Subject: Rice transplanters for the cooperative leasing scheme

Our regional farm agency buys machines by public tender and leases them to rice cooperatives. We need a six-row ride-on rice transplanter that steers itself straight by satellite and places fertilizer beside the rows in the same pass, so that one driver can plant alone. We expect to take 2,000 a year.

It must use the nurseries' standard mats, 280 by 580 mm and 25 mm thick, and plant rows 300 mm apart. We want 1.5 m/s with hills 160 mm apart, spacing adjustable up to 240 mm, and depth adjustable from 15 to 35 mm. The fields have 60 to 200 mm of mud over a hard pan. Planting must stay level when one wheel runs 120 mm lower than the other. A driver should plant 200 m before reloading. Fertilizer rates go up to 600 kg per hectare, and the steering should hold its line within 50 mm.

The machine carries a 100 kg driver, 60 kg of mats being planted, six spare mats of 6 kg and 70 kg of fertilizer. Between fields it should reach 2 m/s and raise its planting gear by 500 mm to cross bunds. It has to fit a 4 m lorry bed and sheds 2.4 m wide and 2.9 m high, and weigh no more than 850 kg empty. The cooperatives store only diesel, and their spare batteries are 12 V.

It must stop if the driver leaves the seat, and turning shafts within a bystander's reach need guards. Village workshops do the repairs with ordinary tools. This is a mid-priced machine: price counts, but so do repair and a full planting season without breakdowns.

## Design

**What the paddy asks for**

At 1.5 m/s and 160 mm, each row needs 1.5 / 0.16 = 9.4 hills a second, or 563 a minute. Loaded, the machine weighs about 750 + 100 + 60 + 36 + 70 = 1,016 kg, so 10 kN. I assume that mud resists with three tenths of that, 3 kN, and I want twice as much pull for climbing out of a field. For the planting unit with its mats I budget 4 kN. That figure must be weighed later, because it sizes the lift and the frame.

**Driving four wheels that stand in mud**

Hub motors would save the gearing, but a rear wheel needs about 1,000 N m, which takes some 390 cc at 160 bar. A wheel that spins on slime would also steal the others' oil. I choose one hydrostatic unit and gears. An 18 kW three-cylinder diesel lies across the frame, so a plain belt reaches the unit's parallel shaft.

The reduction to the rear wheels is 64:1. At 75 % efficiency the engine's 54 N m becomes 54 × 64 × 0.75 = 2,590 N m at the rear wheels' speed, a pull of 2,590 / 0.45 = 5.8 kN; easing the swash plate back trades speed for the rest. The 18:52 pair to the front and the 17:68 final pair at the rear give 650 and 900 mm wheels the same rim speed, so the axles don't fight.

With a straight front axle at hub height, the transmission case would reach down to about 195 mm, into the deepest mud. Two bevel pairs bring the drive down each kingpin instead, and the axle lies at 520 mm over hubs at 325 mm. The rear pair's share is rated at 2,000 N m, so the propeller shaft carries 2,000 / 4 / 2 = 250 N m. As a 24 mm hexagon bar of 42CrMo4 it sees 250,000 / (0.188 × 24³) = 96 MPa, or 173 at the 3,600 N m peak, under half its shear yield when tempered, and it needs no splines. Bare, it would turn within a bystander's reach, so an 84 mm HDPE tube, stretched onto both pinions' housings, stands still round it. Its grip of 0.1 mm is gone once it warms by 10 K, 78 × 0.00015 × 10 = 0.12 mm, and it laps each housing by only 20 mm; a hose clamp must hold each end. A clutch on each side of the rear bevel case frees the inner wheel in tight turns; the pitman arm pulls its cable.

Two 80 × 40 × 4 rails of S355 carry everything. With the unit lifted, 4 kN acts about 1.2 m behind their ends. Even without the rear wheels' relief that is 4.8 kN m, or about 150 MPa of the steel's 355; fatigue at welds and holes has still to be worked out.

**Picking a seedling and standing it up**

A crank-driven arm has one claw and would have to shake 563 times a minute. A rotary case with two arms turns at half that. Plain equal gears in the case would hold the claw at one angle all round, but it should enter the mat 14° below level and leave the seedling at 63°. I therefore use five equal elliptical gears of 21 teeth that turn about a focus. At the bottom of its path the claw's tip lies 250.5 − 87.5 − 107 + 20 = 76 mm above the pan, 26 mm under float soles at 102 mm.

Three chain cases, 600 mm apart, carry a head on each side, which gives six rows at 300 mm. Gearing the heads to the wheels would close the hills up whenever the wheels slip. A 32 cc hydraulic motor on a proportional valve lets the controller follow ground speed, and sets the spacing. At 620 rpm, through a 2:1 bevel pair, it turns the heads at 310 rpm. A torque limiter lets go at 80 N m, where the drop chain pulls 80 / 0.0265 = 3.0 kN; 08B chain breaks at about 18 kN.

The motor stays on the chassis, so no pressure hose crosses to the moving unit. A cardan shaft parallel to the lift links does. Its guard is a 36 mm steel tube with a moulded cone over each joint; the cones pivot on the joints' centres, so it follows the links without a telescope. The cross shaft between the chain cases turns in three 27 mm steel tubes, which are bolted under the beam before it is pushed through.

A spiral groove shifts the tray 14 mm for each pick, and at each end twelve belts feed the mats 14.5 mm. A mat gives 280 × 580 / (14 × 14.5) = 800 hills, and two mats lie in each lane. The tray slopes 56° at its foot. At 30° its head would reach about 380 mm further forward, and pushing the unit back by as much to clear the hopper would leave under 200 mm of the 4 m bed.

**Keeping six rows level and at depth**

Parallel links 700 mm long lift the unit. The cylinder's rated 27 kN gives least at the lowest position: 27 × 0.114 / 0.634 = 4.9 kN at the hitch. The unit rolls on one fore-and-aft journal, levelled by a self-locking actuator on a 137 mm arm. A second actuator turns the depth shaft through an 83 mm arm; its ±9 mm moves the float pins by 9 / 83 × 150 = 16 mm either way.

The satellite receiver stands on an arch above the hood. At 2.5 m a lean of 3° shifts it by 130 mm, so it has an attitude sensor. A 12 V motor turns the steering column through 48:16 teeth, 8 × 3 = 24 N m, ahead of a hydraulic booster.

**What 2,000 a year pays for**

Gear cases are die-cast aluminium, which also serves the mass limit. A half of a bevel, chain or final case mates with its own kind: clear holes on one side, threads on the other. One die then makes all ten small bevel halves of a machine, 20,000 a year. Castings have 1 to 2° of draft and stock at the bores. The elliptical gears, 60,000 a year, are sintered, so they are flat and of one thickness. Carburised spur gears are hobbed.

Decks and covers are injection-moulded PP; the side step and the rear fender each serve both sides. The floats are closed hollow bodies, so they are rotomoulded in HDPE. Frames are sawn tube and laser-cut plate, welded and powder-coated. Engine, hydrostatic unit, clutches, bearings, chains and actuators are bought.

**Putting it together and keeping it running**

The welded frame takes battery, valve block, controller and tank first, then the drive line, which is built on a stand. Steering, engine, links and the finished planting unit follow; then wheels, covers, hopper and racks. One loom runs along a lower link, with free loops for lift and roll. Six fertilizer hoses hang free to the spouts. The hopper lid lifts off, and the planting cross shaft draws out sideways under the side guard. Most joints are M6 to M12 bolts and screws.

**Against the brief**

- Six rows at 300 mm and standard mats: met. One driver alone: to be tested, above all lifting mats past the hopper.
- 1.5 m/s at 160 mm: met; 620 hills a minute allow 1.65 m/s. Spacing to 240 mm: met by slowing the motor.
- Depth 15 to 35 mm: met by geometry, 10 to 42 mm; evenness across the rows is to be tested. The depth shaft twists, so with 130 N on each float the far one lags by about 4 mm.
- Mud 60 to 200 mm: clearances met, grip to be tested. The furrow openers cut 45 mm deep, and the front knuckles clear the pan by 245 mm.
- One wheel 120 mm low: met, about 160 mm.
- 200 m between reloads: not shown; 60 kg is ten mats of 6 kg, which give 10 / 6 × 800 × 0.16 = 213 m in equally filled lanes, but only 177 m if the last 165 mm, below the belts, don't slide down unaided. If a test shows that, the belts must reach lower.
- 600 kg/ha: met in volume; 2.6 l a minute for each row is 960 l/ha at 1.5 m/s, enough from 0.63 kg/l, which common granules exceed. Evenness is to be tested.
- Fertilizer beside the rows: missed at the outer two. Their spouts stand only 20 mm off, so the 30 mm furrow meets the claw's cut; they must end 45 mm off, like the others, and still clear the gate rail's brackets beside them.
- Line within 50 mm: to be tested; it needs a correction signal, and the agency must say which its fields receive.
- Loads carried: places for all are provided; the loaded machine is to be tested.
- 2 m/s: met, 2.2 m/s. Lift of 500 mm: met, 636 mm.
- Length and height: met, 3.50 m with the links level, and 2.63 m.
- Width 2.4 m: met once the marker arms are off. The tray sweeps 2.16 m, but a raised marker still reaches about 1.8 m from the middle. So a clip pin holds each arm, not a driven one: for the shed the driver pulls it by hand and lifts the arm off.
- 850 kg: estimated at 750 kg, to be weighed.
- Stop on leaving the seat: met by the circuit. Seat switch, key and stop button each cut fuel and drives, but a brake pedal that is held or latched down bridges the seat switch. That bridge keeps only the engine and the controller's processor alive. The valve coils and 12 V drives have a contactor of their own, which an empty seat always opens, or the claws could start while the driver clears them. To be tested.
- Shaft guards: missed at the feed shaft, the fertilizer meters' shaft and the engine's belt drive. The cardan, propeller and cross shafts turn inside tubes that stand still. The rear axles end at their hubs; a seat for auxiliary wheels would leave 195 mm of each turning bare, so I give it up. But the feed shaft under the tray is only screened by beam, tray and side guards. A fixed cover must enclose it; how the tray's carriage and feed lever pass that cover has to be worked out. The meters' shaft turns bare between the funnels and out to its knob, 1.29 m up; fixed tubes must enclose it. The belt and its pulleys run bare inside the left rail; they need a fixed cover.
- Diesel and 12 V: met. Repair with ordinary tools: missed at the bearings, which need a press; the agency must be asked whether a small screw press with each workshop's first machine will do. A season without breakdowns: to be tested, after the lives of gears, chains and bearings are worked out. Mid price: not costed.

Two more weak spots stay open until the agency has judged them. The bite is fixed at 14 by 14.5 mm, so a thinly sown mat can't be corrected. The 11 l tank lasts about two hours at full power.

**Two bare shafts, a bare belt, a loose guard and two misplaced spouts**

The model that follows has no cover for the feed shaft, none for the belt drive, no tubes round the meters' shaft and no clamps on the propeller shaft's guard. Its two outer spouts stand too near their rows. All five faults hold up its release.

design.py (build123d, millimetres) builds the pieces and their assembly, and ends with product, the parts list, where each made piece names the folder of its shop programs. Its other words: bodies: what moves as one, the first standing still; joins: how the copies of a body hold; joints: a tree, each at 0 in the pose drawn; stops: copies that meet at the end of a range; loops: pins that close a linkage; couples: gears, screws, belts and cables; followers: pushed along until they touch; rolls: how it runs on the floor; springs: their two ends; cables: drawn only; order: each copy with the way it comes from, and how far; show: about six seconds of the product at work; along: threaded on before the wire is fixed; carries: the load of its use; yearly: how many are made in a year; spec: the ratings, loads, sizes and flows of such a product; drives: what moves each axis; tools: tool points with their payload. Part 1 of 7:

FILE: design.py
"""Six-row ride-on rice transplanter with satellite steering and a fertilizer unit.

+x points to the rear, +y to the machine's right, z up from the hard pan; the rear axle stands over the origin.
"""
import math
from bisect import bisect
from collections import namedtuple
from contextlib import contextmanager
from functools import cache, wraps
from itertools import accumulate
from types import SimpleNamespace

from build123d import *


X, Y, Z, O = Vector(1, 0, 0), Vector(0, 1, 0), Vector(0, 0, 1), Vector(0, 0, 0)
SIDES = (-1, 1)  # left, right
UP, DOWN = (Align.CENTER, Align.CENTER, Align.MIN), (Align.CENTER, Align.CENTER, Align.MAX)
PITCH = {4: 0.7, 5: 0.8, 6: 1, 8: 1.25, 10: 1.5, 12: 1.75, 16: 2}  # metric coarse
CLEAR = {4: 4.5, 5: 5.5, 6: 6.6, 8: 9, 10: 11, 12: 13.5, 16: 17.5}  # ISO 273 medium
PRESS, FIT, RING_FIT, PLAY, HEX_PLAY, LEAD_IN = 0.04, 0.002, 0.012, 0.06, 0.1, 0.5  # on a shaft that is pressed in, on a bearing's journal (k5), off its bore, off a shaft that runs, in a hexagon bore; chamfer
BAR_PLAY = 0.2  # across the flats, in the hubs on the drive line's large hexagon bars, which stay as the mill supplies them
RIVET_NUTS, WELD_NUTS, SLEEVE_HOLE = {6: (9, 14), 10: (13, 21)}, {6: (11, 5), 8: (14, 6.5)}, 12  # hole and length; flats and height (DIN 929)
DRAFT, STOCK = 2, 0.5  # castings: degrees, and metal left for the cutter
SHUT_OFF = 4  # mouldings: degrees, on an edge along which core and cavity shut
STEEL, FRAME_STEEL, SHAFT_STEEL, GEAR_STEEL, DIE_CAST = "mild steel S235", "structural steel S355", "alloy steel 42CrMo4", "case-hardening steel 16MnCr5", "aluminium A380"
DARK, WHITE, ALLOY, ZINC = "#34363b paint", "#efefea paint", "#b4b4b0 paint", "zinc steel"
RED, ORANGE, CREAM, BLACK, GREY = "#d8262a plastic", "#f04a1e plastic", "#f1f0ea plastic", "#1d1e21 plastic", "#4b4f57 plastic"


# ---------------------------------------------------------------- features that many pieces share

def sin(degrees):
    return math.sin(math.radians(degrees))


def cos(degrees):
    return math.cos(math.radians(degrees))


def tan(degrees):
    return math.tan(math.radians(degrees))


def polar(r, degrees):
    return r * cos(degrees), r * sin(degrees)


def heading(a, b):
    return math.degrees(math.atan2(b[1] - a[1], b[0] - a[0]))


def pointing(degrees):
    """The direction in the machine's side view, from the rear over the top."""
    return Vector(cos(degrees), 0, sin(degrees))


def at(origin, z=Z, x=None):
    """The place whose own z and x point these ways."""
    z = Vector(z).normalized()
    x = Vector(x) if x else (X if abs(z.X) < 0.9 else Y)
    return Plane(origin=Vector(origin), x_dir=x - z * x.dot(z), z_dir=z).location


def spot(place, *point):
    return (place * Pos(*point)).position


def way(place, direction=Z):
    return (place * Pos(direction)).position - place.position


class Sizes(SimpleNamespace):
    def __deepcopy__(self, memo):
        return self


def noted(part, like=None, **sizes):
    """Keeps with a piece the sizes that its programs are written from."""
    part.sizes = Sizes(**{**(vars(like.sizes) if like else {}), **sizes})
    return part


Bore = namedtuple("Bore", "at way d depth kind", defaults=["drill"])  # kind: drill, ream, tap (through), blind (tapped), or the insert that goes into it


def bores(points, direction, d, depth, kind="drill"):
    return [Bore(Vector(*p), Vector(direction), d, depth, kind) for p in points]


def rivet_nuts(points, direction, d, wall):
    return bores(points, direction, RIVET_NUTS[d][0], wall, f"rivet nut {d}")


def weld_nuts(points, direction, d, wall):
    return bores(points, direction, CLEAR[d], wall, f"weld nut {d}")


def sleeved(points, direction, size):
    """Holes for M8 bolts through a tube of that size; a sleeve keeps it from being crushed."""
    return bores(points, direction, SLEEVE_HOLE, size, f"sleeve {size}")


def drill(holes):
    """Takes the holes out of the piece that is being built."""
    tools = []
    for h in holes:
        tools.append(Solid.make_cylinder(h.d / 2, h.depth, Plane(h.at, z_dir=h.way)))
        if h.kind == "blind":
            tools.append(Solid.make_cylinder((h.d - PITCH[h.d]) / 2, 2 * PITCH[h.d], Plane(h.at + h.way * h.depth, z_dir=h.way)))
    if tools:
        add(tools, mode=Mode.SUBTRACT)


def rod(d, start, end, mode=Mode.ADD):
    start, end = Vector(start), Vector(end)
    add(Solid.make_cylinder(d / 2, (end - start).length, Plane(start, z_dir=end - start)), mode=mode)


def block(low, high, r=0, mode=Mode.ADD):
    """A box from corner to corner, its edges rounded by r."""
    low, high = Vector(low), Vector(high)
    box = Solid.make_box(*(high - low), Plane(low))
    add(box.fillet(r, box.edges()) if r else box, mode=mode)


def boss(x, y, d, root, tip, mode=Mode.ADD, draft=DRAFT):
    """A drafted round of d at z = root, which narrows toward z = tip."""
    high = abs(tip - root)
    add(Solid.make_cone(d / 2, d / 2 - high * tan(draft), high, Plane((x, y, root), z_dir=(0, 0, tip - root))), mode=mode)


def outline(points):
    """A flat face through corners (x, y) or (x, y, radius)."""
    edges, ends = [], []
    for k, p in enumerate(points):
        a, b, c = (Vector(q[0], q[1]) for q in (points[k - 1], p, points[(k + 1) % len(points)]))
        u, v, r = (a - b).normalized(), (c - b).normalized(), p[2] if len(p) > 2 else 0
        half = math.degrees(math.acos(max(-1, min(1, u.dot(v))))) / 2
        ends.append((b + u * (r / tan(half)), b + v * (r / tan(half))) if r else (b, b))
        if r:
            edges.append(Edge.make_three_point_arc(ends[-1][0], b + (u + v).normalized() * (r / sin(half) - r), ends[-1][1]))
    edges += [Edge.make_line(a[1], b[0]) for a, b in zip(ends, ends[1:] + ends[:1]) if (a[1] - b[0]).length > 1e-6]
    face = Face(Wire(edges))
    return face if face.normal_at().Z > 0 else -face


def oblong(x0, y0, x1, y1, r=0):
    return outline([(x0, y0, r), (x1, y0, r), (x1, y1, r), (x0, y1, r)])


def lobed(lobes, grow=0):
    """The face inside a band laid round circles (x, y, r), which are listed anticlockwise."""
    lobes = [(Vector(x, y), r + grow) for x, y, r in lobes]
    if len(lobes) == 1:
        return Face(Wire(Edge.make_circle(lobes[0][1], Plane(lobes[0][0]))))
    pairs = list(zip(lobes, lobes[1:] + lobes[:1]))
    out = [heading(tuple(a), tuple(b)) - math.degrees(math.acos((r - s) / (b - a).length)) for (a, r), (b, s) in pairs]
    edges = []
    for k, ((a, r), (b, s)) in enumerate(pairs):
        first, sweep_by = out[k - 1], (out[k] - out[k - 1]) % 360
        edges.append(Edge.make_three_point_arc(*(a + Vector(*polar(r, first + sweep_by * f)) for f in (0, 0.5, 1))))
        edges.append(Edge.make_line(a + Vector(*polar(r, out[k])), b + Vector(*polar(s, out[k]))))
    return Face(Wire(edges))


def hexagon(flats):
    return outline([polar(flats / 2 / cos(30), 60 * k) for k in range(6)])


def flatted(d, flat, turn=0):
    """A round with a flat at that distance from its axis, toward turn."""
    half = math.degrees(math.acos(2 * flat / d))
    a, b, c = (polar(d / 2, turn + k) for k in (half, 180, -half))
    return Face(Wire([Edge.make_three_point_arc(a, b, c), Edge.make_line(c, a)]))


def drafted(face, root, tip, draft=DRAFT, r=0):
    """The face at z = root drawn out to z = tip with draft, the far edge rounded by r."""
    face = face.moved(Pos(0, 0, root))
    face = face if face.normal_at().Z * (tip - root) > 0 else -face
    solid = Solid.extrude_taper(face, (0, 0, (tip - root) * 1.0), draft)
    solid = solid.fillet(r, solid.edges().group_by(Axis.Z)[0 if tip < root else -1]) if r else solid
    return solid


def plate(face, thick, cuts=(), holes=(), start=0):
    """A flat piece: cuts are round holes (x, y, d) or faces, holes are drilled afterwards."""
    with BuildPart() as p:
        with BuildSketch(Plane.XY.offset(start)) as flat:
            add(face)
            for cut in cuts:
                add(lobed([(cut[0], cut[1], cut[2] / 2)]) if isinstance(cut, tuple) else cut, mode=Mode.SUBTRACT)
        extrude(amount=thick)
        drill(holes)
    return noted(p.part, flat=flat.sketch_local.face(), thick=thick, start=start, folds=[], holes=holes)


def folded(section, thick, y0, y1, holes=(), r=None):
    """A strip from y0 to y1 whose middle plane follows the points (x, z) of section; its first leg runs along +x on z = 0."""
    r = r or 1.5 * thick
    legs = [heading(a, b) for a, b in zip(section, section[1:])]
    turns = [(b - a + 180) % 360 - 180 for a, b in zip(legs, legs[1:])]
    faces = []
    for side in SIDES:
        row = [(x - side * thick / 2 * sin(a + t / 2) / cos(t / 2), z + side * thick / 2 * cos(a + t / 2) / cos(t / 2), (r if side * t > 0 else r + thick) if t else 0)
               for (x, z), a, t in zip(section, legs[:1] + legs, [0, *turns, 0])]
        faces += row[::side]
    with BuildPart() as p:
        with BuildSketch(Plane.XZ.offset(-y1)):
            add(outline(faces))
        extrude(amount=y1 - y0)
        drill(holes)
    return noted(p.part, section=section, turns=turns, thick=thick, across=(y0, y1), radius=r, holes=holes)


def bent(path, d, wall, r, holes=()):
    """Tube, or rod if there is no wall, bent on radius r through the corners of path."""
    path = [Vector(*point) for point in path]
    with BuildPart() as p:
        with BuildLine() as line:
            FilletPolyline(path, radius=r)
        with BuildSketch(Plane(path[0], z_dir=path[1] - path[0])):
            Circle(d / 2)
            if wall:
                Circle(d / 2 - wall, mode=Mode.SUBTRACT)
        sweep(path=line.wire())
        drill(holes)
    return noted(p.part, path=path, d=d, wall=wall, radius=r, holes=holes)


def sawn(section, length, holes=(), mitres=(0, 0)):
    """Stock from z = 0 to length; a mitre moves its cut along z with x."""
    kind, more = section["type"], 0 if mitres == (0, 0) else section.get("w", section.get("d"))
    with BuildPart() as p:
        with BuildSketch(Plane.XY.offset(-more)):
            if kind in ("round", "tube"):
                Circle(section["d"] / 2)
            elif kind == "hex":
                RegularPolygon(section["af"] / 2, 6, major_radius=False)
            elif kind == "polygon":
                add(outline(section["outline"]))
            else:
                add(oblong(-section["w"] / 2, -section["h"] / 2, section["w"] / 2, section["h"] / 2, section["r"]))
            if kind == "tube":
                Circle(section["d"] / 2 - section["wall"], mode=Mode.SUBTRACT)
            if kind == "box":
                RectangleRounded(section["w"] - 2 * section["wall"], section["h"] - 2 * section["wall"], section["r"] - section["wall"], mode=Mode.SUBTRACT)
        extrude(amount=length + 2 * more)
        if more:
            split(bisect_by=Plane(O, z_dir=(-tan(mitres[0]), 0, 1)), keep=Keep.TOP)
            split(bisect_by=Plane((0, 0, length), z_dir=(-tan(mitres[1]), 0, 1)), keep=Keep.BOTTOM)
        drill(holes)
    return noted(p.part, stock=section, length=length, mitres=mitres, holes=holes)


def box_tube(w, h, wall):
    return {"type": "box", "w": w, "h": h, "wall": wall, "r": 2 * wall}


def tube(d, wall):
    return {"type": "tube", "d": d, "wall": wall}


def stepped(steps, start, inside=False):
    """The points (r, z) along steps (d, z at which it ends), with a lead-in on each edge that stands out."""
    points, lead = [], -LEAD_IN if inside else LEAD_IN
    for k, (d, end) in enumerate(steps):
        for z, other, sign in ((steps[k - 1][1] if k else start, k - 1, 1), (end, k + 1, -1)):
            proud = not 0 <= other < len(steps) or (d - steps[other][0]) * lead > 1.5
            points += [(d / 2 - lead, z), (d / 2, z + sign * LEAD_IN)][::sign] if proud else [(d / 2, z)]
    return points


def turned(start, steps, bore=(), holes=()):
    """A round piece along z from start: steps and bore are (d, z at which it ends)."""
    inner = stepped(bore, start, True) if bore else [(0, start), (0, steps[-1][1])]
    with BuildPart() as p:
        with BuildSketch(Plane.XZ):
            add(outline(stepped(steps, start) + inner[::-1]))
        revolve(axis=Axis.Z)
        drill(holes)
    return noted(p.part, start=start, steps=steps, bore=bore, holes=holes)


def broached(blank, flats, play=BAR_PLAY):
    """The turned blank, its bore opened to slide on a hexagon bar."""
    start, end = blank.sizes.start, blank.sizes.steps[-1][1]
    with BuildPart() as p:
        add(blank)
        with BuildSketch(Plane.XY.offset(start)):
            add(hexagon(flats + play))
        extrude(amount=end - start, mode=Mode.SUBTRACT)
    return noted(p.part, blank, flats=flats + play)


def with_flat(blank, flat, start, end, side=1):
    """The round blank with a flat on +x, or on -x."""
    with BuildPart() as p:
        add(blank)
        block((min(side * flat, side * 30), -30, start), (max(side * flat, side * 30), 30, end), mode=Mode.SUBTRACT)
    return noted(p.part, blank, flat=(side * flat, start, end))


def hex_bar(flats, length, holes=()):
    return sawn({"type": "hex", "af": flats}, round(length, 1), holes)


@cache
def involute(module, teeth):
    """The face of a spur gear, 20 degrees, with a tooth on +x and a twentieth of the module as backlash."""
    pitch = module * teeth / 2
    base, root, tip = pitch * cos(20), pitch - 1.25 * module, pitch + module
    roll = lambda r: math.degrees(math.sqrt(r * r - base * base) / base - math.acos(base / r))
    half = lambda r: 90 / teeth - math.degrees(0.025 * module / pitch) + roll(pitch) - roll(max(r, base))
    nose, deep = 0.25 * module, pitch - root - 0.25 * module  # the hob's corner, whose path is the root fillet
    land = (math.pi / 4 + 0.025) * module - deep * tan(20) - nose / cos(20)

    def fillet_point(slope):
        x, y = deep / tan(slope) + nose * cos(slope), pitch - deep - nose * sin(slope)
        return math.hypot(x, y), 180 / teeth - math.degrees(math.atan2(x, y) + (land - deep / tan(slope)) / pitch)

    flank = [fillet_point(slope) for slope in (90, 70, 52, 38, 28)]
    foot = max(flank[-1][0], base)
    flank += [(r, half(r)) for r in (foot + (tip - foot) * f for f in (0.18, 0.4, 0.7, 1))]
    edges = []
    for a in (k * 360 / teeth for k in range(teeth)):
        edges += [Edge.make_three_point_arc(*(polar(r, a + s * h) for r, h in flank[k:k + 3])) for s in SIDES for k in (0, 2, 4, 6)]
        edges.append(Edge.make_three_point_arc(*(polar(tip, a + s * half(tip)) for s in (-1, 0, 1))))
        edges.append(Edge.make_three_point_arc(polar(root, a + flank[0][1]), polar(root, a + 180 / teeth), polar(root, a + 360 / teeth - flank[0][1])))
    return Face(Wire(edges))


def hobbed(blank, module, teeth, width):
    """The blank with teeth from z = 0 to width."""
    with BuildPart() as p:
        add(blank)
        with BuildSketch():
            Circle(module * (teeth + 4) / 2)
            add(involute(module, teeth), mode=Mode.SUBTRACT)
        extrude(amount=width, mode=Mode.SUBTRACT)
    return noted(p.part, blank, module=module, teeth=teeth, width=width)


def spur_gear(module, teeth, width, hub, length, bore):
    """A hub follows the teeth, up to z = length."""
    return hobbed(turned(0, [(module * (teeth + 2), width), (hub, length)], [(bore, length)]), module, teeth, width)


def journal_gear(module, teeth, width, flats, start, before, after, holes=()):
    """It runs in the bearings on its own hub, and a hexagon bar slides in it; before and after the teeth lie the hub's steps (d, z at which it ends)."""
    blank = turned(start, [*before, (module * (teeth + 2), width), *after], [(flats + HEX_PLAY, after[-1][1])], holes)
    return broached(hobbed(blank, module, teeth, width), flats)


def meshed(angle, teeth, other_teeth, direction):
    """How a gear is turned to mesh with one that stands at angle, when it lies in that direction from it."""
    return direction + 180 + 180 / other_teeth - (angle - direction) * teeth / other_teeth


Seat = namedtuple("Seat", "x y boss tip steps")  # a boss down to z = tip, and its bores (d, z of the floor) from the joint face on


def case_half(lobes, depth, wall, seats, lugs, lug_high, holes, flange=0, extra=(), hollows=(), ribs=(), pads=(), corner=2):
    """Half of a die-cast case, its joint face on z = 0: a pan round lobes, with bearing bosses, ribs and bolt lugs (x, y, d)."""
    with BuildPart() as cast:
        add(drafted(lobed(lobes, wall), 0, -depth - wall, r=corner + wall / 2))
        if flange:
            add(drafted(lobed(lobes, wall + flange), 0, -1.5 * wall))
        for x, y, d in lugs:
            boss(x, y, d, 0, -lug_high)
        for s in seats:
            boss(s.x, s.y, s.boss + 2 * tan(DRAFT) * (-depth - s.tip), -depth, s.tip)
        for a, b, high in ribs:
            add(drafted(lobed([(*a, wall / 2 + 0.4), (*b, wall / 2 + 0.4)]), -depth - wall / 2, -depth - wall - high))
        for solid in extra:
            add(solid)
        add(drafted(lobed(lobes), 0, -depth, r=corner), mode=Mode.SUBTRACT)
        for solid in hollows:
            add(solid, mode=Mode.SUBTRACT)
        for s in seats:
            for k, (d, floor) in enumerate(s.steps):
                top = s.steps[k - 1][1] + STOCK if k else -depth
                boss(s.x, s.y, d - 2 * STOCK, top, max(floor + STOCK, s.tip + 2), Mode.SUBTRACT)
        for h in holes:
            if h.way == -Z:
                boss(h.at.X, h.at.Y, h.d - STOCK - (PITCH[h.d] if h.kind == "tap" else STOCK), h.at.Z, h.at.Z - h.depth + 2, Mode.SUBTRACT, DRAFT / 2)
    with BuildPart() as p:
        add(cast.part)
        for s in seats:
            for d, floor in s.steps:
                rod(d, (s.x, s.y, -depth), (s.x, s.y, floor), Mode.SUBTRACT)
            boss(s.x, s.y, s.steps[0][0] + 2 * LEAD_IN, -depth, -depth - LEAD_IN, Mode.SUBTRACT, 45)
        for low, high in pads:
            block(low, high, mode=Mode.SUBTRACT)
        drill(holes)
    return noted(p.part, casting=cast.part, floor=-depth, seats=seats, holes=holes, pads=pads)


def shell(outer, room, adds=(), windows=(), holes=(), beyond=None, **sizes):
    """A moulding that opens toward -z: outer less room and what lies beyond an open end, with ribs and bosses inside, less windows and holes."""
    with BuildPart() as p:
        add(outer)
        for solid in filter(None, (room, beyond)):
            add(solid, mode=Mode.SUBTRACT)
        if adds:
            add(list(adds))
        if windows:
            add(list(windows), mode=Mode.SUBTRACT)
        drill(holes)
    return noted(p.part, outer=outer, room=room, adds=adds, windows=windows, holes=holes, beyond=beyond, **sizes)


def ring(bore, outside, width):
    with BuildPart() as p:
        Cylinder(outside / 2, width, align=UP)
        Cylinder(bore / 2, width, align=UP, mode=Mode.SUBTRACT)
    return p.part


# ---------------------------------------------------------------- the lists of pieces, copies, joints and steps

PIECES, PLACES, BODIES = {}, {}, {"chassis": []}
JOINS, JOINTS, STOPS, LOOPS, COUPLES, FOLLOWERS, SPRINGS, DRIVES, CABLES = ([] for _ in range(9))
ORDER, LOOSE_RINGS, HOLED = [[]], {}, []


def piece(make, entry):
    make = wraps(make)(cache(make))
    make.title = " ".join(w.upper() if w[0] == "m" and w[1:2].isdigit() and i else w for i, w in enumerate(make.__name__[5:].split("_"))).replace("X", "x")
    make.title = make.title[0].upper() + make.title[1:]
    make.entry = entry
    return make


def made(material, finish, **more):
    return lambda make: piece(make, {"folder": make.__name__[5:], "material": material, "finish": finish, **more})


def bought(name, grams=None, finish=ZINC, material="steel", **more):
    return lambda make: piece(make, {"bought": name, **({"grams": grams, "finish": finish, "material": material} if grams else {}), **more})


def with_inserts(make):
    make.inserts = True
    return make


def tapped(holes):
    return [{"male": False, "d": h.d, "pitch": PITCH[h.d], "from": h.at, "to": h.at + h.way * h.depth} for h in holes]


def step(names, come, travel):
    path = isinstance(come, list)
    ORDER[-1].append({"put": names, **({"in_place": come} if isinstance(come, str) else {"path": come} if path else {"from": come, "travel": travel} if come else {})})


def copy(make, place, body):
    PIECES.setdefault(make.title, make.entry)
    PLACES.setdefault(make.title, []).append(place)
    name = f"{make.title}-{len(PLACES[make.title])}"
    BODIES.setdefault(body, []).append(name)
    return name


def put(make, place, body, come=None, travel=100, **joins):
    """Sets a copy in its place, on its body, as the next step; it comes from that way, and is joined as named: weld=, press=."""
    name = copy(make, place, body)
    step([name], come, travel)
    if getattr(make, "inserts", False):
        HOLED.append((make, place, body, name))
    for kind, others in joins.items():
        JOINS.extend([name, other, kind] for other in ([others] if isinstance(others, str) else others))
    return name


def set_inserts():
    """Rivet nuts, weld nuts and crush sleeves go into the pieces that were put since the last call."""
    while HOLED:
        make, place, body, name = HOLED.pop(0)
        for h in (h for h in make().sizes.holes if h.kind in INSERTS):
            into, mouth = way(place, h.way), spot(place, *h.at)
            if h.kind.startswith("weld"):
                put(INSERTS[h.kind], at(mouth + into * h.depth, into), body, into, 12, weld=name)
            else:
                put(INSERTS[h.kind], at(mouth, into), body, -into, INSERTS[h.kind]().bounding_box().size.Z + 2, **{"weld" if h.kind.startswith("sleeve") else "crimp": name})


def put_unit(parts, come=None, travel=100):
    """The parts (make, place, body) of one bought unit, in one step."""
    names = [copy(*part) for part in parts]
    step(names, come, travel)
    return names


def screw(make, place, points, body, travel=None, then=()):
    """Screws whose heads bear at these points of place, driven along its -z; then: their further way out."""
    names, travel = [copy(make, place * Pos(*p), body) for p in points], travel or make.sizes.length + 2
    step(names, [way(place) * travel, *then] if then else way(place), travel)
    return names


@contextmanager
def bench(name, come=None, travel=100):
    """What is put inside is built aside, and then goes in as one."""
    ORDER.append([])
    yield
    steps = ORDER.pop()
    ORDER[-1].append({"group": name, "steps": steps})
    step(["@" + name], come, travel)


def joint(name, on, point, axis, span=None, kind="hinge", **more):
    """A joint, and the body of the same name that it moves."""
    JOINTS.append({"name": name, "type": kind, "on": on, "moves": name, "at": Vector(point), "axis": Vector(axis), **({"range": span} if span else {}), **more})
    return name


def couple(follows, drive, ratio, follower, driver, **more):
    COUPLES.append({"follows": follows, "drive": drive, **({"ratio": ratio} if ratio else {}), "between": [follower, driver], **more})


def drive(name, by, rated, peak, speed, **more):
    DRIVES.append({"joint": name, "by": by, "rated": rated, "peak": peak, "speed": speed, **more})


def cable(d, finish, *way_points):
    """A body's name, then the corners that are clipped to it, and so on; each corner is rounded. A corner in a list hangs free."""
    corners = []
    for item in way_points:
        if isinstance(item, str):
            body = item
        else:
            corners.append((None if isinstance(item, list) else body, Vector(*item)))
    legs = [(b - a).normalized() for (_, a), (_, b) in zip(corners, corners[1:])]
    through = [[*corners[0], legs[0]]]
    for (body, corner), u, v in zip(corners[1:], legs, legs[1:]):
        back = (3.4 * d + 2) * tan(u.get_angle(v) / 2)
        through += [[body, corner - u * back, u], [body, corner + v * back, v]][:2 * bool(body)]
    CABLES.append({"d": d, "finish": finish, "through": [*through, [*corners[-1], legs[-1]]]})


def copies(make):
    return [make().moved(place) for place in PLACES[make.title]]


# ---------------------------------------------------------------- standard parts

FLANGE_HEADS = {5: (8, 5.4, 11.8), 6: (10, 6.6, 14.2), 8: (13, 8.1, 18), 10: (15, 9.2, 22.3), 12: (16, 11.5, 26.6)}  # DIN 6921: flats, height, flange
BEARINGS = {6004: (20, 42, 12), 6005: (25, 47, 12), 6205: (25, 52, 15), 6007: (35, 62, 14), 6008: (40, 68, 15), 6209: (45, 85, 19), 32008: (40, 68, 19)}


def flange_bolt(d, length):
    flats, high, flange = FLANGE_HEADS[d]
    with BuildPart() as p:
        with BuildSketch():
            RegularPolygon(flats / 2, 6, major_radius=False)
        extrude(amount=high)
        Cylinder(flange / 2, high / 5, align=UP)
        Cylinder(d / 2, length, align=DOWN)
    return p.part


def cap_screw(d, length):
    with BuildPart() as p:
        Cylinder({4: 7, 5: 8.5, 6: 10, 8: 13}[d] / 2, d, align=UP)
        Cylinder(d / 2, length, align=DOWN)
        with BuildSketch(Plane.XY.offset(d / 2)):
            RegularPolygon({4: 3, 5: 4, 6: 5, 8: 6}[d] / 2, 6, major_radius=False)
        extrude(amount=d, mode=Mode.SUBTRACT)
    return p.part


def socket_head(d, length):
    return lambda make: noted(bought(f"ISO4762 M{d}x{length}")(make), length=length)


def spring_pin(d, length):
    listed = bought(f"slotted spring pin {d} x {length}, ISO 8752", round(0.004 * d * d * length, 1), "blackened steel")
    return lambda make: noted(listed(make), length=length)


def grooved_pin(d, length):
    listed = bought(f"grooved pin {d} x {length}, ISO 8740, alloy steel hardened to 45 HRC", round(0.0062 * d * d * length, 1), "blackened steel")
    return lambda make: noted(listed(make), length=length)


def bolt(d, length):
    thread = {"male": True, "d": d, "pitch": PITCH[d], "from": [0, 0, -max(PITCH[d], length - 3 * d - 6)], "to": [0, 0, -length]}
    listed = bought(f"hex flange bolt M{d} x {length}, class 8.8, zinc plated, DIN 6921, with locking patch", round(0.0062 * d * d * (length + 2.9 * d), 1), threads=[thread])
    return lambda make: noted(listed(make), length=length)


def tapping_screw(d, length):
    with BuildPart() as p:
        Cylinder(0.95 * d, 0.83 * d, align=UP)
        fillet(p.edges().group_by(Axis.Z)[-1], 0.33 * d)
        Cylinder(d / 2, length - 0.8 * d, align=DOWN)
        with Locations((0, 0, -length)):
            Cone(0.1 * d, d / 2, 0.8 * d, align=UP)
    return p.part


def nut(d, sizes=None):
    flats, high = sizes or {6: (10, 7), 8: (13, 9.2), 10: (16, 11.4), 12: (18, 14.4)}[d]
    with BuildPart() as p:
        with BuildSketch():
            RegularPolygon(flats / 2, 6, major_radius=False)
            Circle(d / 2, mode=Mode.SUBTRACT)
        extrude(amount=high)
    return p.part


def rivet_nut(d):
    """Drawn without the bulge that setting raises behind the wall."""
    return ring(d, RIVET_NUTS[d][0] + PRESS, RIVET_NUTS[d][1])


def pin(d, length):
    with BuildPart() as p:
        Cylinder(d / 2, length, align=UP)
        chamfer(p.edges().filter_by(GeomType.CIRCLE), min(d / 12, 1))
    return p.part


def diamond_pin(d, length):
    """Its round shank is pressed in. Past a neck, its head (g6) bears only on two lands across x, and so takes up the error in the distance to the round pin."""
    with BuildPart() as p:
        add(turned(0, [(d, length / 2), (0.6 * d, length / 2 + 1), (d - 0.01, length)]))
        with BuildSketch(Plane.XY.offset(length / 2)):
            Circle(d)
            add(outline([(0.35 * d, 0), (0.1 * d, d / 2), (-0.1 * d, d / 2), (-0.35 * d, 0), (-0.1 * d, -d / 2), (0.1 * d, -d / 2)]), mode=Mode.SUBTRACT)
        extrude(amount=length / 2, mode=Mode.SUBTRACT)
    return p.part


def raced(bore, outside, width, outer):
    """A ring of a rolling bearing; the inner one carries its balls or rollers as a rib, which runs in the outer one's track."""
    land, track, gap = bore + 0.32 * (outside - bore), bore + 0.68 * (outside - bore), 0.1 * outer
    face = [(land + 2 * gap, width / 4 - gap), (track + 2 * gap, 3 * width / 4 + gap), (land + 2 * gap, width)]
    points = [(d / 2, z) for (d, end), start in zip(face, (0, face[0][1], face[1][1])) for z in (start, end)]
    with BuildPart() as p:
        with BuildSketch(Plane.XZ):
            add(outline(points + [((outside if outer else bore - RING_FIT) / 2, z) for z in (width, 0)]))
        revolve(axis=Axis.Z)
    return p.part


def bearing_ring(number, outer):
    bore, outside, width = BEARINGS[number]
    race = bore + 0.32 * (outside - bore)
    return ring(race + 0.2, outside, width) if outer else ring(bore - RING_FIT, race, width)


def bearing(rings, place, shaft, housing, come, travel=60, on=None, inside=None):
    """A ball bearing standing on place: its inner ring turns with the body shaft, its outer ring stays with housing."""
    inner, outer = put_unit([(rings[0], place, shaft), (rings[1], place, housing)], come, travel)
    JOINS.extend([a, b, "press"] for a, b in ((inner, on), (outer, inside)) if b)
    LOOSE_RINGS.setdefault(shaft, []).extend([] if on else [inner])
    return inner, outer


def seat_rings(body, shaft):
    """The inner rings of that body which have been set so far are a press fit on this shaft."""
    pressed(*((inner, shaft) for inner in LOOSE_RINGS.pop(body)))


def cross_pin(make, middle, direction, body, *through, then=()):
    """A spring pin or a grooved pin, driven in along direction until its middle lies on the shaft's axis."""
    length = make.sizes.length
    return put(make, at(middle - direction * (length / 2), direction), body, [direction * -(length + 6), *then] if then else -direction, length + 6, press=through)


def across(d, size, z, direction=Y):
    """A cross hole through a round of that size."""
    return bores([Z * z - direction * (size / 2)], direction, d, size)


def pressed(*pairs):
    JOINS.extend([a, b, "press"] for a, b in pairs)


@bought("blind rivet nut M6, knurled, with reduced head", 4, threads=tapped(bores([O], Z, 6, RIVET_NUTS[6][1])))
def make_rivet_nut_m6():
    return rivet_nut(6)


@bought("blind rivet nut M10, knurled, with reduced head", 10, threads=tapped(bores([O], Z, 10, RIVET_NUTS[10][1])))
def make_rivet_nut_m10():
    return rivet_nut(10)


@bought("hex weld nut M6, DIN 929", 3, "steel", threads=tapped(bores([O], Z, 6, WELD_NUTS[6][1])))
def make_weld_nut_m6():
    return nut(6, WELD_NUTS[6])


@bought("hex weld nut M8, DIN 929", 6, "steel", threads=tapped(bores([O], Z, 8, WELD_NUTS[8][1])))
def make_weld_nut_m8():
    return nut(8, WELD_NUTS[8])


@made(STEEL, DARK)
def make_short_crush_sleeve():
    return sawn(tube(SLEEVE_HOLE, 1.5), 28)


@made(STEEL, DARK)
def make_long_crush_sleeve():
    return sawn(tube(SLEEVE_HOLE, 1.5), 40)


INSERTS = {"rivet nut 6": make_rivet_nut_m6, "rivet nut 10": make_rivet_nut_m10, "weld nut 6": make_weld_nut_m6, "weld nut 8": make_weld_nut_m8,
           "sleeve 28": make_short_crush_sleeve, "sleeve 40": make_long_crush_sleeve}


# Socket screws are set with thread locker, and the joint faces of all gear cases with liquid gasket
@bolt(5, 8)
def make_bolt_m5x8():
    return flange_bolt(5, 8)


@bolt(5, 12)
def make_bolt_m5x12():
    return flange_bolt(5, 12)


@bolt(6, 12)
def make_bolt_m6x12():
    return flange_bolt(6, 12)


@bolt(6, 16)
def make_bolt_m6x16():
    return flange_bolt(6, 16)


@bolt(6, 20)
def make_bolt_m6x20():
    return flange_bolt(6, 20)


@bolt(6, 25)
def make_bolt_m6x25():
    return flange_bolt(6, 25)


@bolt(6, 30)
def make_bolt_m6x30():
    return flange_bolt(6, 30)


@bolt(8, 12)
def make_bolt_m8x12():
    return flange_bolt(8, 12)


@bolt(8, 16)
def make_bolt_m8x16():
    return flange_bolt(8, 16)


@bolt(8, 20)
def make_bolt_m8x20():
    return flange_bolt(8, 20)


@bolt(8, 40)
def make_bolt_m8x40():
    return flange_bolt(8, 40)


@bolt(8, 50)
def make_bolt_m8x50():
    return flange_bolt(8, 50)


@bolt(8, 70)
def make_bolt_m8x70():
    return flange_bolt(8, 70)


@bolt(8, 130)
def make_bolt_m8x130():
    return flange_bolt(8, 130)


@bolt(10, 20)
def make_bolt_m10x20():
    return flange_bolt(10, 20)


@bolt(10, 30)
def make_bolt_m10x30():
    return flange_bolt(10, 30)


@bolt(10, 35)
def make_bolt_m10x35():
    return flange_bolt(10, 35)


@bolt(10, 40)
def make_bolt_m10x40():
    return flange_bolt(10, 40)


@bolt(12, 30)
def make_bolt_m12x30():
    return flange_bolt(12, 30)


@bolt(12, 50)
def make_bolt_m12x50():
    return flange_bolt(12, 50)


@bolt(12, 70)
def make_bolt_m12x70():
    return flange_bolt(12, 70)


@bought("TAPPING 4.8x19")
def make_tapping_screw_19():
    return tapping_screw(4.8, 19)


@socket_head(4, 8)
def make_screw_m4x8():
    return cap_screw(4, 8)


@socket_head(5, 10)
def make_screw_m5x10():
    return cap_screw(5, 10)


@socket_head(5, 12)
def make_screw_m5x12():
    return cap_screw(5, 12)


@socket_head(6, 14)
def make_screw_m6x14():
    return cap_screw(6, 14)


@socket_head(8, 40)
def make_screw_m8x40():
    return cap_screw(8, 40)


@socket_head(8, 45)
def make_screw_m8x45():
    return cap_screw(8, 45)


@socket_head(8, 55)
def make_screw_m8x55():
    return cap_screw(8, 55)


@socket_head(8, 100)
def make_screw_m8x100():
    return cap_screw(8, 100)


@bought("ISO7040 M8")
def make_nut_m8():
    return nut(8)


@bought("ISO7040 M12")
def make_nut_m12():
    return nut(12)


@bought("ISO2338 8x28")
def make_pin_8x28():
    return pin(8, 28)


@bought("ISO2338 5x20")
def make_pin_5x20():
    return pin(5, 20)


@bought("diamond locating pin 8 x 28, hardened and ground", 8.5, "steel")
def make_diamond_pin_8x28():
    return diamond_pin(8, 28)


@bought("diamond locating pin 5 x 20, hardened and ground", 2.4, "steel")
def make_diamond_pin_5x20():
    return diamond_pin(5, 20)


@bought("set screw M6 x 10 with dog point, ISO 4028", 1.3, "blackened steel", threads=[{"male": True, "d": 6, "pitch": PITCH[6], "from": [0, 0, 0], "to": [0, 0, -7]}])
def make_dog_screw():
    with BuildPart() as p:
        Cylinder(3, 7, align=DOWN)
        Cylinder(1.98, 10, align=DOWN)
        extrude(hexagon(3), -3.5, mode=Mode.SUBTRACT)
    return p.part


@bought("external circlip 40 x 1.75, DIN 471", 6, "blackened steel", "spring steel")
def make_circlip_40():
    """Drawn as a closed ring."""
    return ring(37.5, 46, 1.75)


@bought("external circlip 55 x 2, DIN 471", 11, "blackened steel", "spring steel")
def make_circlip_55():
    """Drawn as a closed ring."""
    return ring(52, 64, 2)


@spring_pin(3, 16)
def make_spring_pin_3x16():
    return ring(1.8, 3, 16)


@spring_pin(3, 24)
def make_spring_pin_3x24():
    return ring(1.8, 3, 24)


@spring_pin(4, 24)
def make_spring_pin_4x24():
    return ring(2.4, 4, 24)


@spring_pin(4, 40)
def make_spring_pin_4x40():
    return ring(2.4, 4, 40)


@spring_pin(5, 32)
def make_spring_pin_5x32():
    return ring(3, 5, 32)


@spring_pin(6, 32)
def make_spring_pin_6x32():
    return ring(3.6, 6, 32)


@spring_pin(6, 40)
def make_spring_pin_6x40():
    return ring(3.6, 6, 40)


@spring_pin(6, 55)
def make_spring_pin_6x55():
    return ring(3.6, 6, 55)


@spring_pin(8, 40)
def make_spring_pin_8x40():
    return ring(4.8, 8, 40)


@grooved_pin(3, 20)
def make_grooved_pin_3x20():
    return pin(3, 20)


@grooved_pin(6, 32)
def make_grooved_pin_6x32():
    return pin(6, 32)


@grooved_pin(8, 40)
def make_grooved_pin_8x40():
    return pin(8, 40)


@grooved_pin(8, 55)
def make_grooved_pin_8x55():
    return pin(8, 55)


@bought("shaft seal 20 x 35 x 7 with dust lip, NBR", 12, "black rubber", "rubber NBR")
def make_seal_20x35x7():
    return ring(20, 35, 7)


@bought("shaft seal 25 x 48 x 7 with dust lip, NBR", 24, "black rubber", "rubber NBR")
def make_seal_25x48x7():
    return ring(25, 48, 7)


@bought("shaft seal 25 x 40 x 7 with dust lip, NBR", 14, "black rubber", "rubber NBR")
def make_seal_25x40x7():
    return ring(25, 40, 7)


@bought("shaft seal 40 x 68 x 8 with dust lip, NBR", 46, "black rubber", "rubber NBR")
def make_seal_40x68x8():
    return ring(40, 68, 8)


@bought("shaft seal 45 x 62 x 8 with dust lip, NBR", 30, "black rubber", "rubber NBR")
def make_seal_45x62x8():
    return ring(45, 62, 8)


@bought("sealing end cap 48 x 7, NBR on steel", 24, "black rubber", "rubber NBR")
def make_cap_48x7():
    return pin(48, 7)


@bought("sealing end cap 62 x 8, NBR on steel", 45, "black rubber", "rubber NBR")
def make_cap_62x8():
    return pin(62, 8)


@bought("sealing end cap 56 x 7, NBR on steel", 33, "black rubber", "rubber NBR")
def make_cap_56x7():
    return pin(56, 7)


@bought("BEARING 6004")
def make_bearing_6004_inner():
    return bearing_ring(6004, False)


@bought("BEARING 6004")
def make_bearing_6004_outer():
    return bearing_ring(6004, True)


@bought("BEARING 6005")
def make_bearing_6005_inner():
    return bearing_ring(6005, False)


@bought("BEARING 6005")
def make_bearing_6005_outer():
    return bearing_ring(6005, True)


@bought("ball bearing 6008-2RS", 66, "steel")
def make_bearing_6008_inner():
    return raced(*BEARINGS[6008], False)


@bought("ball bearing 6008-2RS", 124, "steel")
def make_bearing_6008_outer():
    return raced(*BEARINGS[6008], True)


@bought("BEARING 6205")
def make_bearing_6205_inner():
    return bearing_ring(6205, False)


@bought("BEARING 6205")
def make_bearing_6205_outer():
    return bearing_ring(6205, True)


@bought("ball bearing 6007-2RS", 54, "steel")
def make_bearing_6007_inner():
    return raced(*BEARINGS[6007], False)


@bought("ball bearing 6007-2RS", 101, "steel")
def make_bearing_6007_outer():
    return raced(*BEARINGS[6007], True)


@bought("ball bearing 6209-2RS", 150, "steel")
def make_bearing_6209_inner():
    return raced(*BEARINGS[6209], False)


@bought("ball bearing 6209-2RS", 270, "steel")
def make_bearing_6209_outer():
    return raced(*BEARINGS[6209], True)


@bought("taper roller bearing 32008 X", 170, "steel")
def make_bearing_32008_inner():
    return raced(*BEARINGS[32008], False)


@bought("taper roller bearing 32008 X", 100, "steel")
def make_bearing_32008_outer():
    return raced(*BEARINGS[32008], True)


B6004 = make_bearing_6004_inner, make_bearing_6004_outer
B6005 = make_bearing_6005_inner, make_bearing_6005_outer
B6008 = make_bearing_6008_inner, make_bearing_6008_outer
B6205 = make_bearing_6205_inner, make_bearing_6205_outer
B6007 = make_bearing_6007_inner, make_bearing_6007_outer
B6209 = make_bearing_6209_inner, make_bearing_6209_outer
B32008 = make_bearing_32008_inner, make_bearing_32008_outer


# ---------------------------------------------------------------- sculpted covers

def loft_section(x, y0, y1, z0, z1, n, mid, slope, side):
    """The outline across X at x: y0 to y1 wide at height mid, z0 to z1 high. n: 2 an ellipse, 3 full, 6 nearly square; (above, below) if they differ. Both halves lean in from mid by slope, the draft."""
    y, half, edges = (y0 + y1) / 2, (y1 - y0) / 2, []
    for high, power in zip((z1 - mid, z0 - mid), n if isinstance(n, tuple) else (n, n)):
        if abs(high) < 1e-6:
            edges.append(Edge.make_line((x, y1, mid), (x, y0, mid)))
            continue
        lean = min(slope * abs(high), 0.6 * half)
        turns = [k * math.pi / 400 for k in range(401)]
        rise = [abs(math.sin(t)) ** (2 / power) if 0 < k < 400 else 0 for k, t in enumerate(turns)]
        fine = [Vector(x, y + (half - lean * r) * math.copysign(abs(math.cos(t)) ** (2 / power), math.cos(t)), mid + high * r) for t, r in zip(turns, rise)]
        run = [0, *accumulate((b - a).length for a, b in zip(fine, fine[1:]))]
        spots = [(bisect(run, s := run[-1] * k / 12) - 1, s) for k in range(1, 12)]
        points = [fine[0], *(fine[i] + (fine[i + 1] - fine[i]) * ((s - run[i]) / (run[i + 1] - run[i])) for i, s in spots), fine[-1]]
        ways = [Vector(0, -lean, way * high).normalized() * (run[-1] / 12) for way in (1, -1)]
        edges.append(Edge.make_spline(points, ways, parameters=list(range(13)), scale=False))
    return Wire([edges[side < 0], Edge.make_line((x, y0, mid), (x, y1, mid))] if side else edges)


def rounded(s, depth, how):
    """Rows that close the end s over depth: a "dome", a barrel about "y" or "z" (which narrows at its tip, for draft), or "flat" with an edge of that radius."""
    x, y0, y1, z0, z1, n, mid = s
    y, out = (y0 + y1) / 2, []
    for f in (0.12, 0.2, 0.3, 0.4, 0.5, 0.6, 0.7, 0.8, 0.87, 0.93, 0.97, 0.99, 1):
        fy, fz = {"dome": (f, f), "y": (1, f), "z": (f, 1 - (1 - f) ** 4 * 1.3), "flat": (1, 1)}[how]
        edge = abs(depth) * (1 - f) * (how == "flat")
        out.append((x + depth * (1 - math.sqrt(1 - f * f)), y + (y0 - y) * fy + edge, y + (y1 - y) * fy - edge, mid + (z0 - mid) * fz + edge, mid + (z1 - mid) * fz - edge, n, mid))
    return out


def even(rows):
    """Rows at even steps, on curves that pass through the given ones and never overshoot them: a loft through uneven sections bulges."""
    flat = [(*r[:5], *(r[5] if isinstance(r[5], tuple) else (r[5], r[5])), r[6]) for r in rows]
    steps = [math.hypot(b[0] - a[0], max(abs(v - u) for u, v in zip(a[1:5], b[1:5]))) for a, b in zip(flat, flat[1:])]
    rates = [[(v - u) / h for u, v in zip(a, b)] for a, b, h in zip(flat, flat[1:], steps)]
    slopes = [rates[0], *([2 * p * q / (p + q) if p * q > 0 else 0 for p, q in zip(a, b)] for a, b in zip(rates, rates[1:])), rates[-1]]
    out, count = [], min(max(round(sum(steps) / 15), 20), 40)
    for i in range(count):
        s, k = i * sum(steps) / (count - 1), 0
        while k < len(steps) - 1 and s > steps[k]:
            s, k = s - steps[k], k + 1
        t, h = s / steps[k], steps[k]
        r = [(1 + 2 * t) * (1 - t) ** 2 * a + t * (1 - t) ** 2 * h * p + t * t * (3 - 2 * t) * b + t * t * (t - 1) * h * q for a, b, p, q in zip(flat[k], flat[k + 1], slopes[k], slopes[k + 1])]
        out.append((*r[:5], (r[5], r[6]), r[7]))
    return out


def laid(rows, wall, start, end, past):
    rows = [(*r[:5], r[5] if len(r) > 5 else 2.5, r[6] if len(r) > 6 else (r[3] + r[4]) / 2) for r in rows]
    if wall:
        slope = lambda k, i: (rows[min(k + 1, len(rows) - 1)][i] - rows[max(k - 1, 0)][i]) / (rows[min(k + 1, len(rows) - 1)][0] - rows[max(k - 1, 0)][0])
        rows = [(r[0], *(r[i] + wall * math.hypot(1, slope(k, i)) * (1 if i % 2 else -1) for i in range(1, 5)), *r[5:]) for k, r in enumerate(rows)]
    for way, how in ((1, start), (-1, end)):
        first, rest = (rows[0], rows[1:]) if way > 0 else (rows[-1], rows[-2::-1])
        first = (first[0] + way * (wall if how else -past * bool(wall)), *first[1:])
        rows = ((rounded(first, way * max(how[0] - wall, 1), how[1]) if how else [first]) + rest)[::way]
    return even(rows)


def sculpted(rows, wall=0.0, start=None, end=None, side=0, past=1.0, draft=1.5):
    """A smooth solid along X through rows (x, y0, y1, z0, z1, n, mid); n and mid may be left off; mid = z0 (a flat bottom) is for solid bodies with square or dome ends only.
    start, end: (depth, "dome", "y", "z" or "flat") closes that end inside the first or last x, round or with an edge radius, and the next row lies further in than depth; None cuts it square and leaves it open.
    With wall: the room inside, which runs past an open end. side: 1 or -1 gives only what lies above or below mid; a room then reaches 1 past it, so that a half shell is the one less the other."""
    rows = [(*r[:6], r[6] - side * bool(wall)) for r in laid(rows, wall, start, end, past)]
    near = [(rows[max(k - 1, 0)], rows[min(k + 1, len(rows) - 1)]) for k in range(len(rows))]
    steep = [min(math.hypot(1, max(abs(b[1] - a[1]), abs(b[2] - a[2])) / (b[0] - a[0])), 4) for a, b in near]
    return Solid.make_loft([loft_section(*r, math.tan(math.radians(draft)) * s, side) for r, s in zip(rows, steep)])


def well(x, y, floor, top, wall, d=17):
    """A pocket for an M6 bolt, from the skin at z = top down to a pad on z = floor: its outside, its inside, and the bolt's hole."""
    flare = (top - floor) * tan(DRAFT)
    outside = Solid.make_cone(d / 2 + wall, d / 2 + wall + flare, top - floor - wall / 2, Plane((x, y, floor)))
    inside = Solid.make_cone(d / 2, d / 2 + flare + 0.7, top - floor - wall + 20, Plane((x, y, floor + wall)))
    return outside, inside, Solid.make_cone(CLEAR[6] / 2, CLEAR[6] / 2 + 0.15, wall + 1, Plane((x, y, floor)))


def panel(points, high, wall, wells, edge=6, ribs=(), windows=(), raised=(), beams=()):
    """A pan round the corners points, its rim on z = 0, with bolt pockets, ribs (a, b, depth) under its skin, beams (a, b) as deep as the rim, and beads (a, b) on it."""
    face = outline(points)
    pockets = [well(x, y, 0, high, wall) for x, y in wells]
    webs = [drafted(lobed([(*a, 0.4 * wall), (*b, 0.4 * wall)]), high - wall + 0.5, high - wall - deep, 0.7) for a, b, deep in ribs]
    outer = drafted(face, 0, high, r=edge)
    webs += [drafted(lobed([(*a, 0.4 * wall), (*b, 0.4 * wall)]), high - wall + 0.5, 0, 0.6) & drafted(Face(face.outer_wire().offset_2d(-wall / 2)), 0, high - wall / 2, r=edge - wall / 2) for a, b in beams]
    outer = outer.fuse(*(drafted(lobed([(*a, 2.5), (*b, 2.5)]), high - 0.3, high + 1, 25) for a, b in raised)) if raised else outer
    room = drafted(Face(face.outer_wire().offset_2d(-wall)), 0, high - wall, r=edge - wall)
    slots = [drafted(w, high - wall - 0.5, high + 2, -DRAFT) for w in windows]
    return shell(outer, room, [p[0] for p in pockets] + webs, [s for p in pockets for s in p[1:]] + slots, wall=wall)


def other_hand(part):
    """A moulding mirrored in its xz plane, with all that its mould is made from."""
    s, flip = part.sizes, lambda solid: solid.mirror(Plane.XZ)
    holes = [h._replace(at=Vector(h.at.X, -h.at.Y, h.at.Z), way=Vector(h.way.X, -h.way.Y, h.way.Z)) for h in s.holes]
    return shell(flip(s.outer), flip(s.room), [flip(a) for a in s.adds], [flip(w) for w in s.windows], holes, wall=s.wall)


# ---------------------------------------------------------------- gear cases and axles

TRACK, WHEELBASE, FRONT_R, REAR_R, CASE_Y = 1200, 1150, 325, 450, 470
FIRST, SECOND = (3, 17, 68), (4, 18, 52)  # module and teeth; the first pair serves in the rear final cases too
FIRST_APART, SECOND_APART = (m * (a + b) / 2 for m, a, b in (FIRST, SECOND))
FRONT_AXLE, FRONT_HUB, REAR_HUB = Vector(-WHEELBASE, 0, 520), Vector(-WHEELBASE, 0, FRONT_R), Vector(0, 0, REAR_R)
REAR_CROSS = REAR_HUB + Vector(-cos(45), 0, sin(45)) * FIRST_APART
LAY_AT = Vector(FRONT_AXLE.X + math.sqrt(SECOND_APART ** 2 - (REAR_CROSS.Z - FRONT_AXLE.Z) ** 2), 0, REAR_CROSS.Z)
INPUT_AT = LAY_AT + Vector(cos(125), 0, sin(125)) * FIRST_APART
PROP_Y, TUBE_D, GEAR_WIDE, FINAL_WIDE = 175, 48, 25, 32
TUBE_BORE, LAY_HEX, SIDE_HEX, AXLE_HEX = TUBE_D - PRESS, 27, 24, 32  # the shafts that drive the rear wheels are hexagon bar
BEVEL_MODULE, BEVEL_TEETH, BEVEL_FACE = 3, (30, 15), 0.72
BEVEL_DEEP, BEVEL_BOSS, BEVEL_LUG, BEVEL_FOOT, GEAR_PIN, PINION_PIN = 40, 70, 22, 45, 33.5, 51
BEVEL_BOLTS, BEVEL_FEET = [(80, 40), (-52, 32)], [(-20, 60), (-20, -60), (-64, 0)]
NECK_D, NECK_FROM, NECK_TO, QUILL_FROM, PINION_TOE, KINGPIN_D, BUSH_FLANGE = 60, 62, 93, 57, 34, 55, 2.5
LARGE_MODULE, LARGE_ROOM, LARGE_LUG, LARGE_NECK, LARGE_NECK_FROM, LARGE_NECK_TO = 5, 79.5, 24, 80, 92, 126  # the propeller shaft's two cases; they are as deep as the transmission
LARGE_BOLTS, LARGE_FEET = [(110, 58)], [polar(104, a) for a in (50, 105, 155)]
TAPERS, SOCKET_FROM, SOCKET_TO, CLUTCH_LONG = (84, 150), 140, 192, 100
PROP_GUARD_FROM = SOCKET_TO - 26  # the propeller shaft's guard laps 20 over each pinion quill
KINGPIN_SPAN = FRONT_AXLE.Z - FRONT_R
MAIN_DEEP, MAIN_BOSS, MAIN_LUG, HST_FACE, HST_LONG, HST_PILOT = 52, 85, 22, 70, 115, 60
MAIN_LOBES = [(p.X - FRONT_AXLE.X, p.Z - FRONT_AXLE.Z, r) for p, r in ((FRONT_AXLE, 113), (LAY_AT, 110), (INPUT_AT, 38))]
MAIN_LUGS = lambda out: [(MAIN_LOBES[k][0] + (MAIN_LOBES[k][2] + out) * cos(a), MAIN_LOBES[k][1] + (MAIN_LOBES[k][2] + out) * sin(a)) for k, a in ((0, 225), (1, 22), (0, 195), (0, 255), (1, -75), (1, -10), (1, 55), (2, 95), (0, 142))]

MAIN_DOWELS, MAIN_BOLTS, MAIN_STAY = MAIN_LUGS(11)[:2], MAIN_LUGS(11)[2:-1], MAIN_LUGS(11)[-1]
HST_BOLTS = [(-8, 76), (108, 98)]
OIL_PLUGS, PLUG_FACE = [polar(97, 285), tuple(a + b for a, b in zip(MAIN_LOBES[1], polar(92, 75)))], 66  # drain and filler
FINAL_DEEP, FINAL_BOSS, FINAL_LUG, FINAL_TEETH_AT, FINAL_PIN = 26, 60, 20, -8, -17
FINAL_DOWELS = [polar(119, s * 120) for s in SIDES]
FINAL_BOLTS, FINAL_FEET = [polar(119, 150), polar(119, 90)], [(103, 74), (103, -74), (FIRST_APART + 47, 0)]
ENGINE_AT, PULLEY_AT, BELT_Y, PULLEY_D = Vector(-1695, 0, 620), Vector(-1140, 0, 620), -239, 112
PULLEY_WIDE, ENGINE_END, IDLER_AT, IDLER_D, TENSIONER_AT = 33, -205, Vector(170, 0, -40), 65, Vector(92, 0, 0)  # the last ones about the crank
ENGINE_FEET, CRADLE_Z = [(x, s * 150) for x in (-160, 160) for s in SIDES], 530
AXLE_FROM, HUB_FROM, HUB_TO, HUB_PIN, REAR_HUB_PIN = CASE_Y - FINAL_DEEP - 19, 545, 635, 565, 626
OVER = Rot(180, 0, 0)
SIDE_CLUTCH = "wet multi-plate side clutch 500 N m, spring-engaged, released by cable, hexagon bores 27 and 24"


def bevel_gear(m, teeth, mate, bore, hubs, holes=()):
    """Straight teeth whose apex is the origin, one of them on +x; behind them the hub's steps (d, z at which it ends)."""
    cone = math.degrees(math.atan2(teeth, mate))
    pitch_point, outward = Vector(m * teeth / 2, 0, m * mate / 2), Vector(cos(cone), 0, -sin(cone))
    pitch = m * teeth / 2 / cos(cone)
    roll = lambda r: math.tan(a := math.acos(min(1, pitch * cos(20) / r))) - a
    flank = [(r, (math.pi / 4 - 0.04) * m / pitch + roll(pitch) - roll(r)) for r in (pitch + m * f for f in (-1.5, -0.7, -0.35, 0, 0.33, 0.66, 1))]
    heel = [pitch_point + outward * (r * math.cos(a) - pitch) + Y * (s * r * math.sin(a)) for s in SIDES for r, a in flank[::-s]]
    tooth = Solid.make_loft([Wire.make_polygon([p * f for p in heel]) for f in (BEVEL_FACE + 0.01, 0.99)], True)
    root, back = (pitch_point - outward * (f * m) for f in (1.25, 2))
    toe = root * BEVEL_FACE
    behind = [(d / 2, z) for (d, end), start in zip(hubs, [back.Z, *(z for _, z in hubs)]) for z in (start, end)]
    with BuildPart() as p:
        with BuildSketch(Plane.XZ):
            add(outline([(bore / 2, toe.Z), (toe.X, toe.Z), (root.X, root.Z), (back.X, back.Z), *behind, (bore / 2, hubs[-1][1])]))
        revolve(axis=Axis.Z)
        with PolarLocations(0, teeth):
            add(tooth)
        drill(holes)
    return noted(p.part, toe=toe.Z)


@bought("straight bevel gear, module 3, 30 teeth, bore 25, hardened", 480, "blackened steel")
def make_bevel_gear():
    return bevel_gear(BEVEL_MODULE, *BEVEL_TEETH, 25, [(40, BEVEL_DEEP - 1), (32.5, BEVEL_DEEP)], across(8, 40, GEAR_PIN))


@bought("straight bevel pinion, module 3, 15 teeth, bore 20, hardened", 130, "blackened steel")
def make_bevel_pinion():
    return bevel_gear(BEVEL_MODULE, *BEVEL_TEETH[::-1], 20, [(32, QUILL_FROM - 1), (26, QUILL_FROM)], across(6, 32, PINION_PIN))


@bought("straight bevel gear, module 5, 30 teeth, journal 40, hexagon bore 27, case-hardened", 1750, "blackened steel")
def make_large_bevel_gear():
    blank = bevel_gear(LARGE_MODULE, *BEVEL_TEETH, LAY_HEX, [(48, MAIN_DEEP), (40 + FIT, MAIN_DEEP + 15)])
    with BuildPart() as p:
        add(blank)
        extrude(hexagon(LAY_HEX + BAR_PLAY), MAIN_DEEP + 15, mode=Mode.SUBTRACT)
    return noted(p.part, blank)


@bought("straight bevel pinion, module 5, 15 teeth, shank 40 with hexagon socket 24, case-hardened", 1400, "blackened steel")
def make_large_bevel_pinion():
    """7.8 kN on its teeth at the rated pull: 260 MPa at their roots."""
    clip = TAPERS[1] + 19
    with BuildPart() as p:
        add(bevel_gear(LARGE_MODULE, *BEVEL_TEETH[::-1], 0, [(48, TAPERS[0]), (40 + FIT, clip), (37.5, clip + 1.85), (40, SOCKET_TO)]))
        with BuildSketch(Plane.XY.offset(SOCKET_FROM)):
            add(hexagon(SIDE_HEX + BAR_PLAY))
        extrude(amount=SOCKET_TO - SOCKET_FROM, mode=Mode.SUBTRACT)
    return p.part


def half_round(r, end):
    """Half a cylinder along +x under the joint face; its end has draft."""
    whole = Solid.make_cylinder(r, end - 25, Plane((30, 0, 0), z_dir=X))
    return whole.split(Plane.XY, Keep.BOTTOM).split(Plane((end, 0, 0), z_dir=(1, 0, -tan(DRAFT))), Keep.BOTTOM)


def paired(points, d, high):
    """Holes of a half that mates with its own kind: clear at +y, tapped at -y."""
    return bores(points, -Z, CLEAR[d], high) + bores([(x, -y) for x, y in points], -Z, d, high, "tap")


def close_halves(make, place, points, high, body):
    for half in (place, place * OVER):
        screw(make, half * OVER, [(x, -y, high) for x, y in points], body)


@made(DIE_CAST, ALLOY)
def make_bevel_case_half():
    """Split through the pinion's axis; two halves grip the pinion's quill in their neck."""
    seat = Seat(0, 0, 59, -BEVEL_BOSS, [(52, -BEVEL_DEEP - 15), (TUBE_BORE, -BEVEL_BOSS)])
    feet = [drafted(lobed([(x, y, 9.5), (0.7 * x, 0.7 * y, 9.5)]), 0, -BEVEL_FOOT, 1) for x, y in BEVEL_FEET]
    feet += [drafted(lobed([(x, s * y, 8.5), (0.8 * x, 0.8 * s * y, 8.5)]), 0, 0.5 - BEVEL_LUG) for x, y in BEVEL_BOLTS[1:] for s in SIDES]
    bays = [drafted(lobed([(0.77 * x, 0.77 * y, 7), (0.6 * x, 0.6 * y, 9)]), 0, -BEVEL_DEEP) for x, y in BEVEL_FEET]
    half = case_half([(0, 0, 50)], BEVEL_DEEP, 4.5, [seat], [(x, s * y, 18) for x, y in BEVEL_BOLTS for s in SIDES], BEVEL_LUG,
                     paired(BEVEL_BOLTS, 8, BEVEL_LUG) + bores(BEVEL_FEET, -Z, CLEAR[8], BEVEL_FOOT),
                     extra=[half_round(39, NECK_FROM + 5), half_round(36.5, NECK_TO + 5.5), *feet], hollows=[half_round(35, NECK_FROM), half_round(NECK_D / 2 - STOCK, NECK_TO + 2), *bays])
    return necked(half, NECK_D, NECK_FROM, NECK_TO)


def necked(half, d, start, end):
    with BuildPart() as p:
        add(half)
        rod(d, (start - 3, 0, 0), (end + 9, 0, 0), Mode.SUBTRACT)
        split(bisect_by=Plane.YZ.offset(end), keep=Keep.BOTTOM)
    return noted(p.part, half, neck=(d, start - 3, end))


def journal_seat(x=0, y=0):
    """For a 6008 bearing and an axle tube: the seat, and the collar round the bearing."""
    return Seat(x, y, 59, -MAIN_BOSS, [(68, -MAIN_DEEP - 15), (TUBE_BORE, -MAIN_BOSS)]), drafted(lobed([(x, y, 39.5)]), -MAIN_DEEP, -MAIN_DEEP - 19.5, r=3)


@made(DIE_CAST, ALLOY)
def make_large_bevel_case_half():
    """Six M12 bolts close two halves; the upper three hold them to the frame's hanger too."""
    (seat, collar), feet = journal_seat(), [(x, s * y) for x, y in LARGE_FEET for s in SIDES]
    webs = [drafted(lobed([(x + k * y, y - k * x, 3), (0.78 * x + 1.5 * k * y, 0.78 * y - 1.5 * k * x, 3)]), 0, 0.5 - LARGE_LUG) for x, y in feet for k in (-0.09, 0.09)]
    webs += [drafted(lobed([(x, s * y, 3), (x, s * 30, 3)]), 0, 0.5 - LARGE_LUG) for x, y in LARGE_BOLTS for s in SIDES]
    rounds = [half_round(53, LARGE_NECK_FROM + 5), half_round(46.5, LARGE_NECK_TO + 5.5)]
    half = case_half([(0, 0, LARGE_ROOM)], MAIN_DEEP, 5, [seat], [(*p, 26) for p in feet] + [(x, s * y, 18) for x, y in LARGE_BOLTS for s in SIDES], LARGE_LUG,
                     paired(LARGE_BOLTS, 8, LARGE_LUG) + bores(feet, -Z, CLEAR[12], LARGE_LUG), extra=[collar, *rounds, *webs],
                     hollows=[half_round(48, LARGE_NECK_FROM), half_round(LARGE_NECK / 2 - STOCK, LARGE_NECK_TO + 2)], ribs=[(polar(38, a), polar(74, a), 8) for a in (50, 105, 155, 205, 255, 310)])
    return necked(half, LARGE_NECK, LARGE_NECK_FROM, LARGE_NECK_TO)
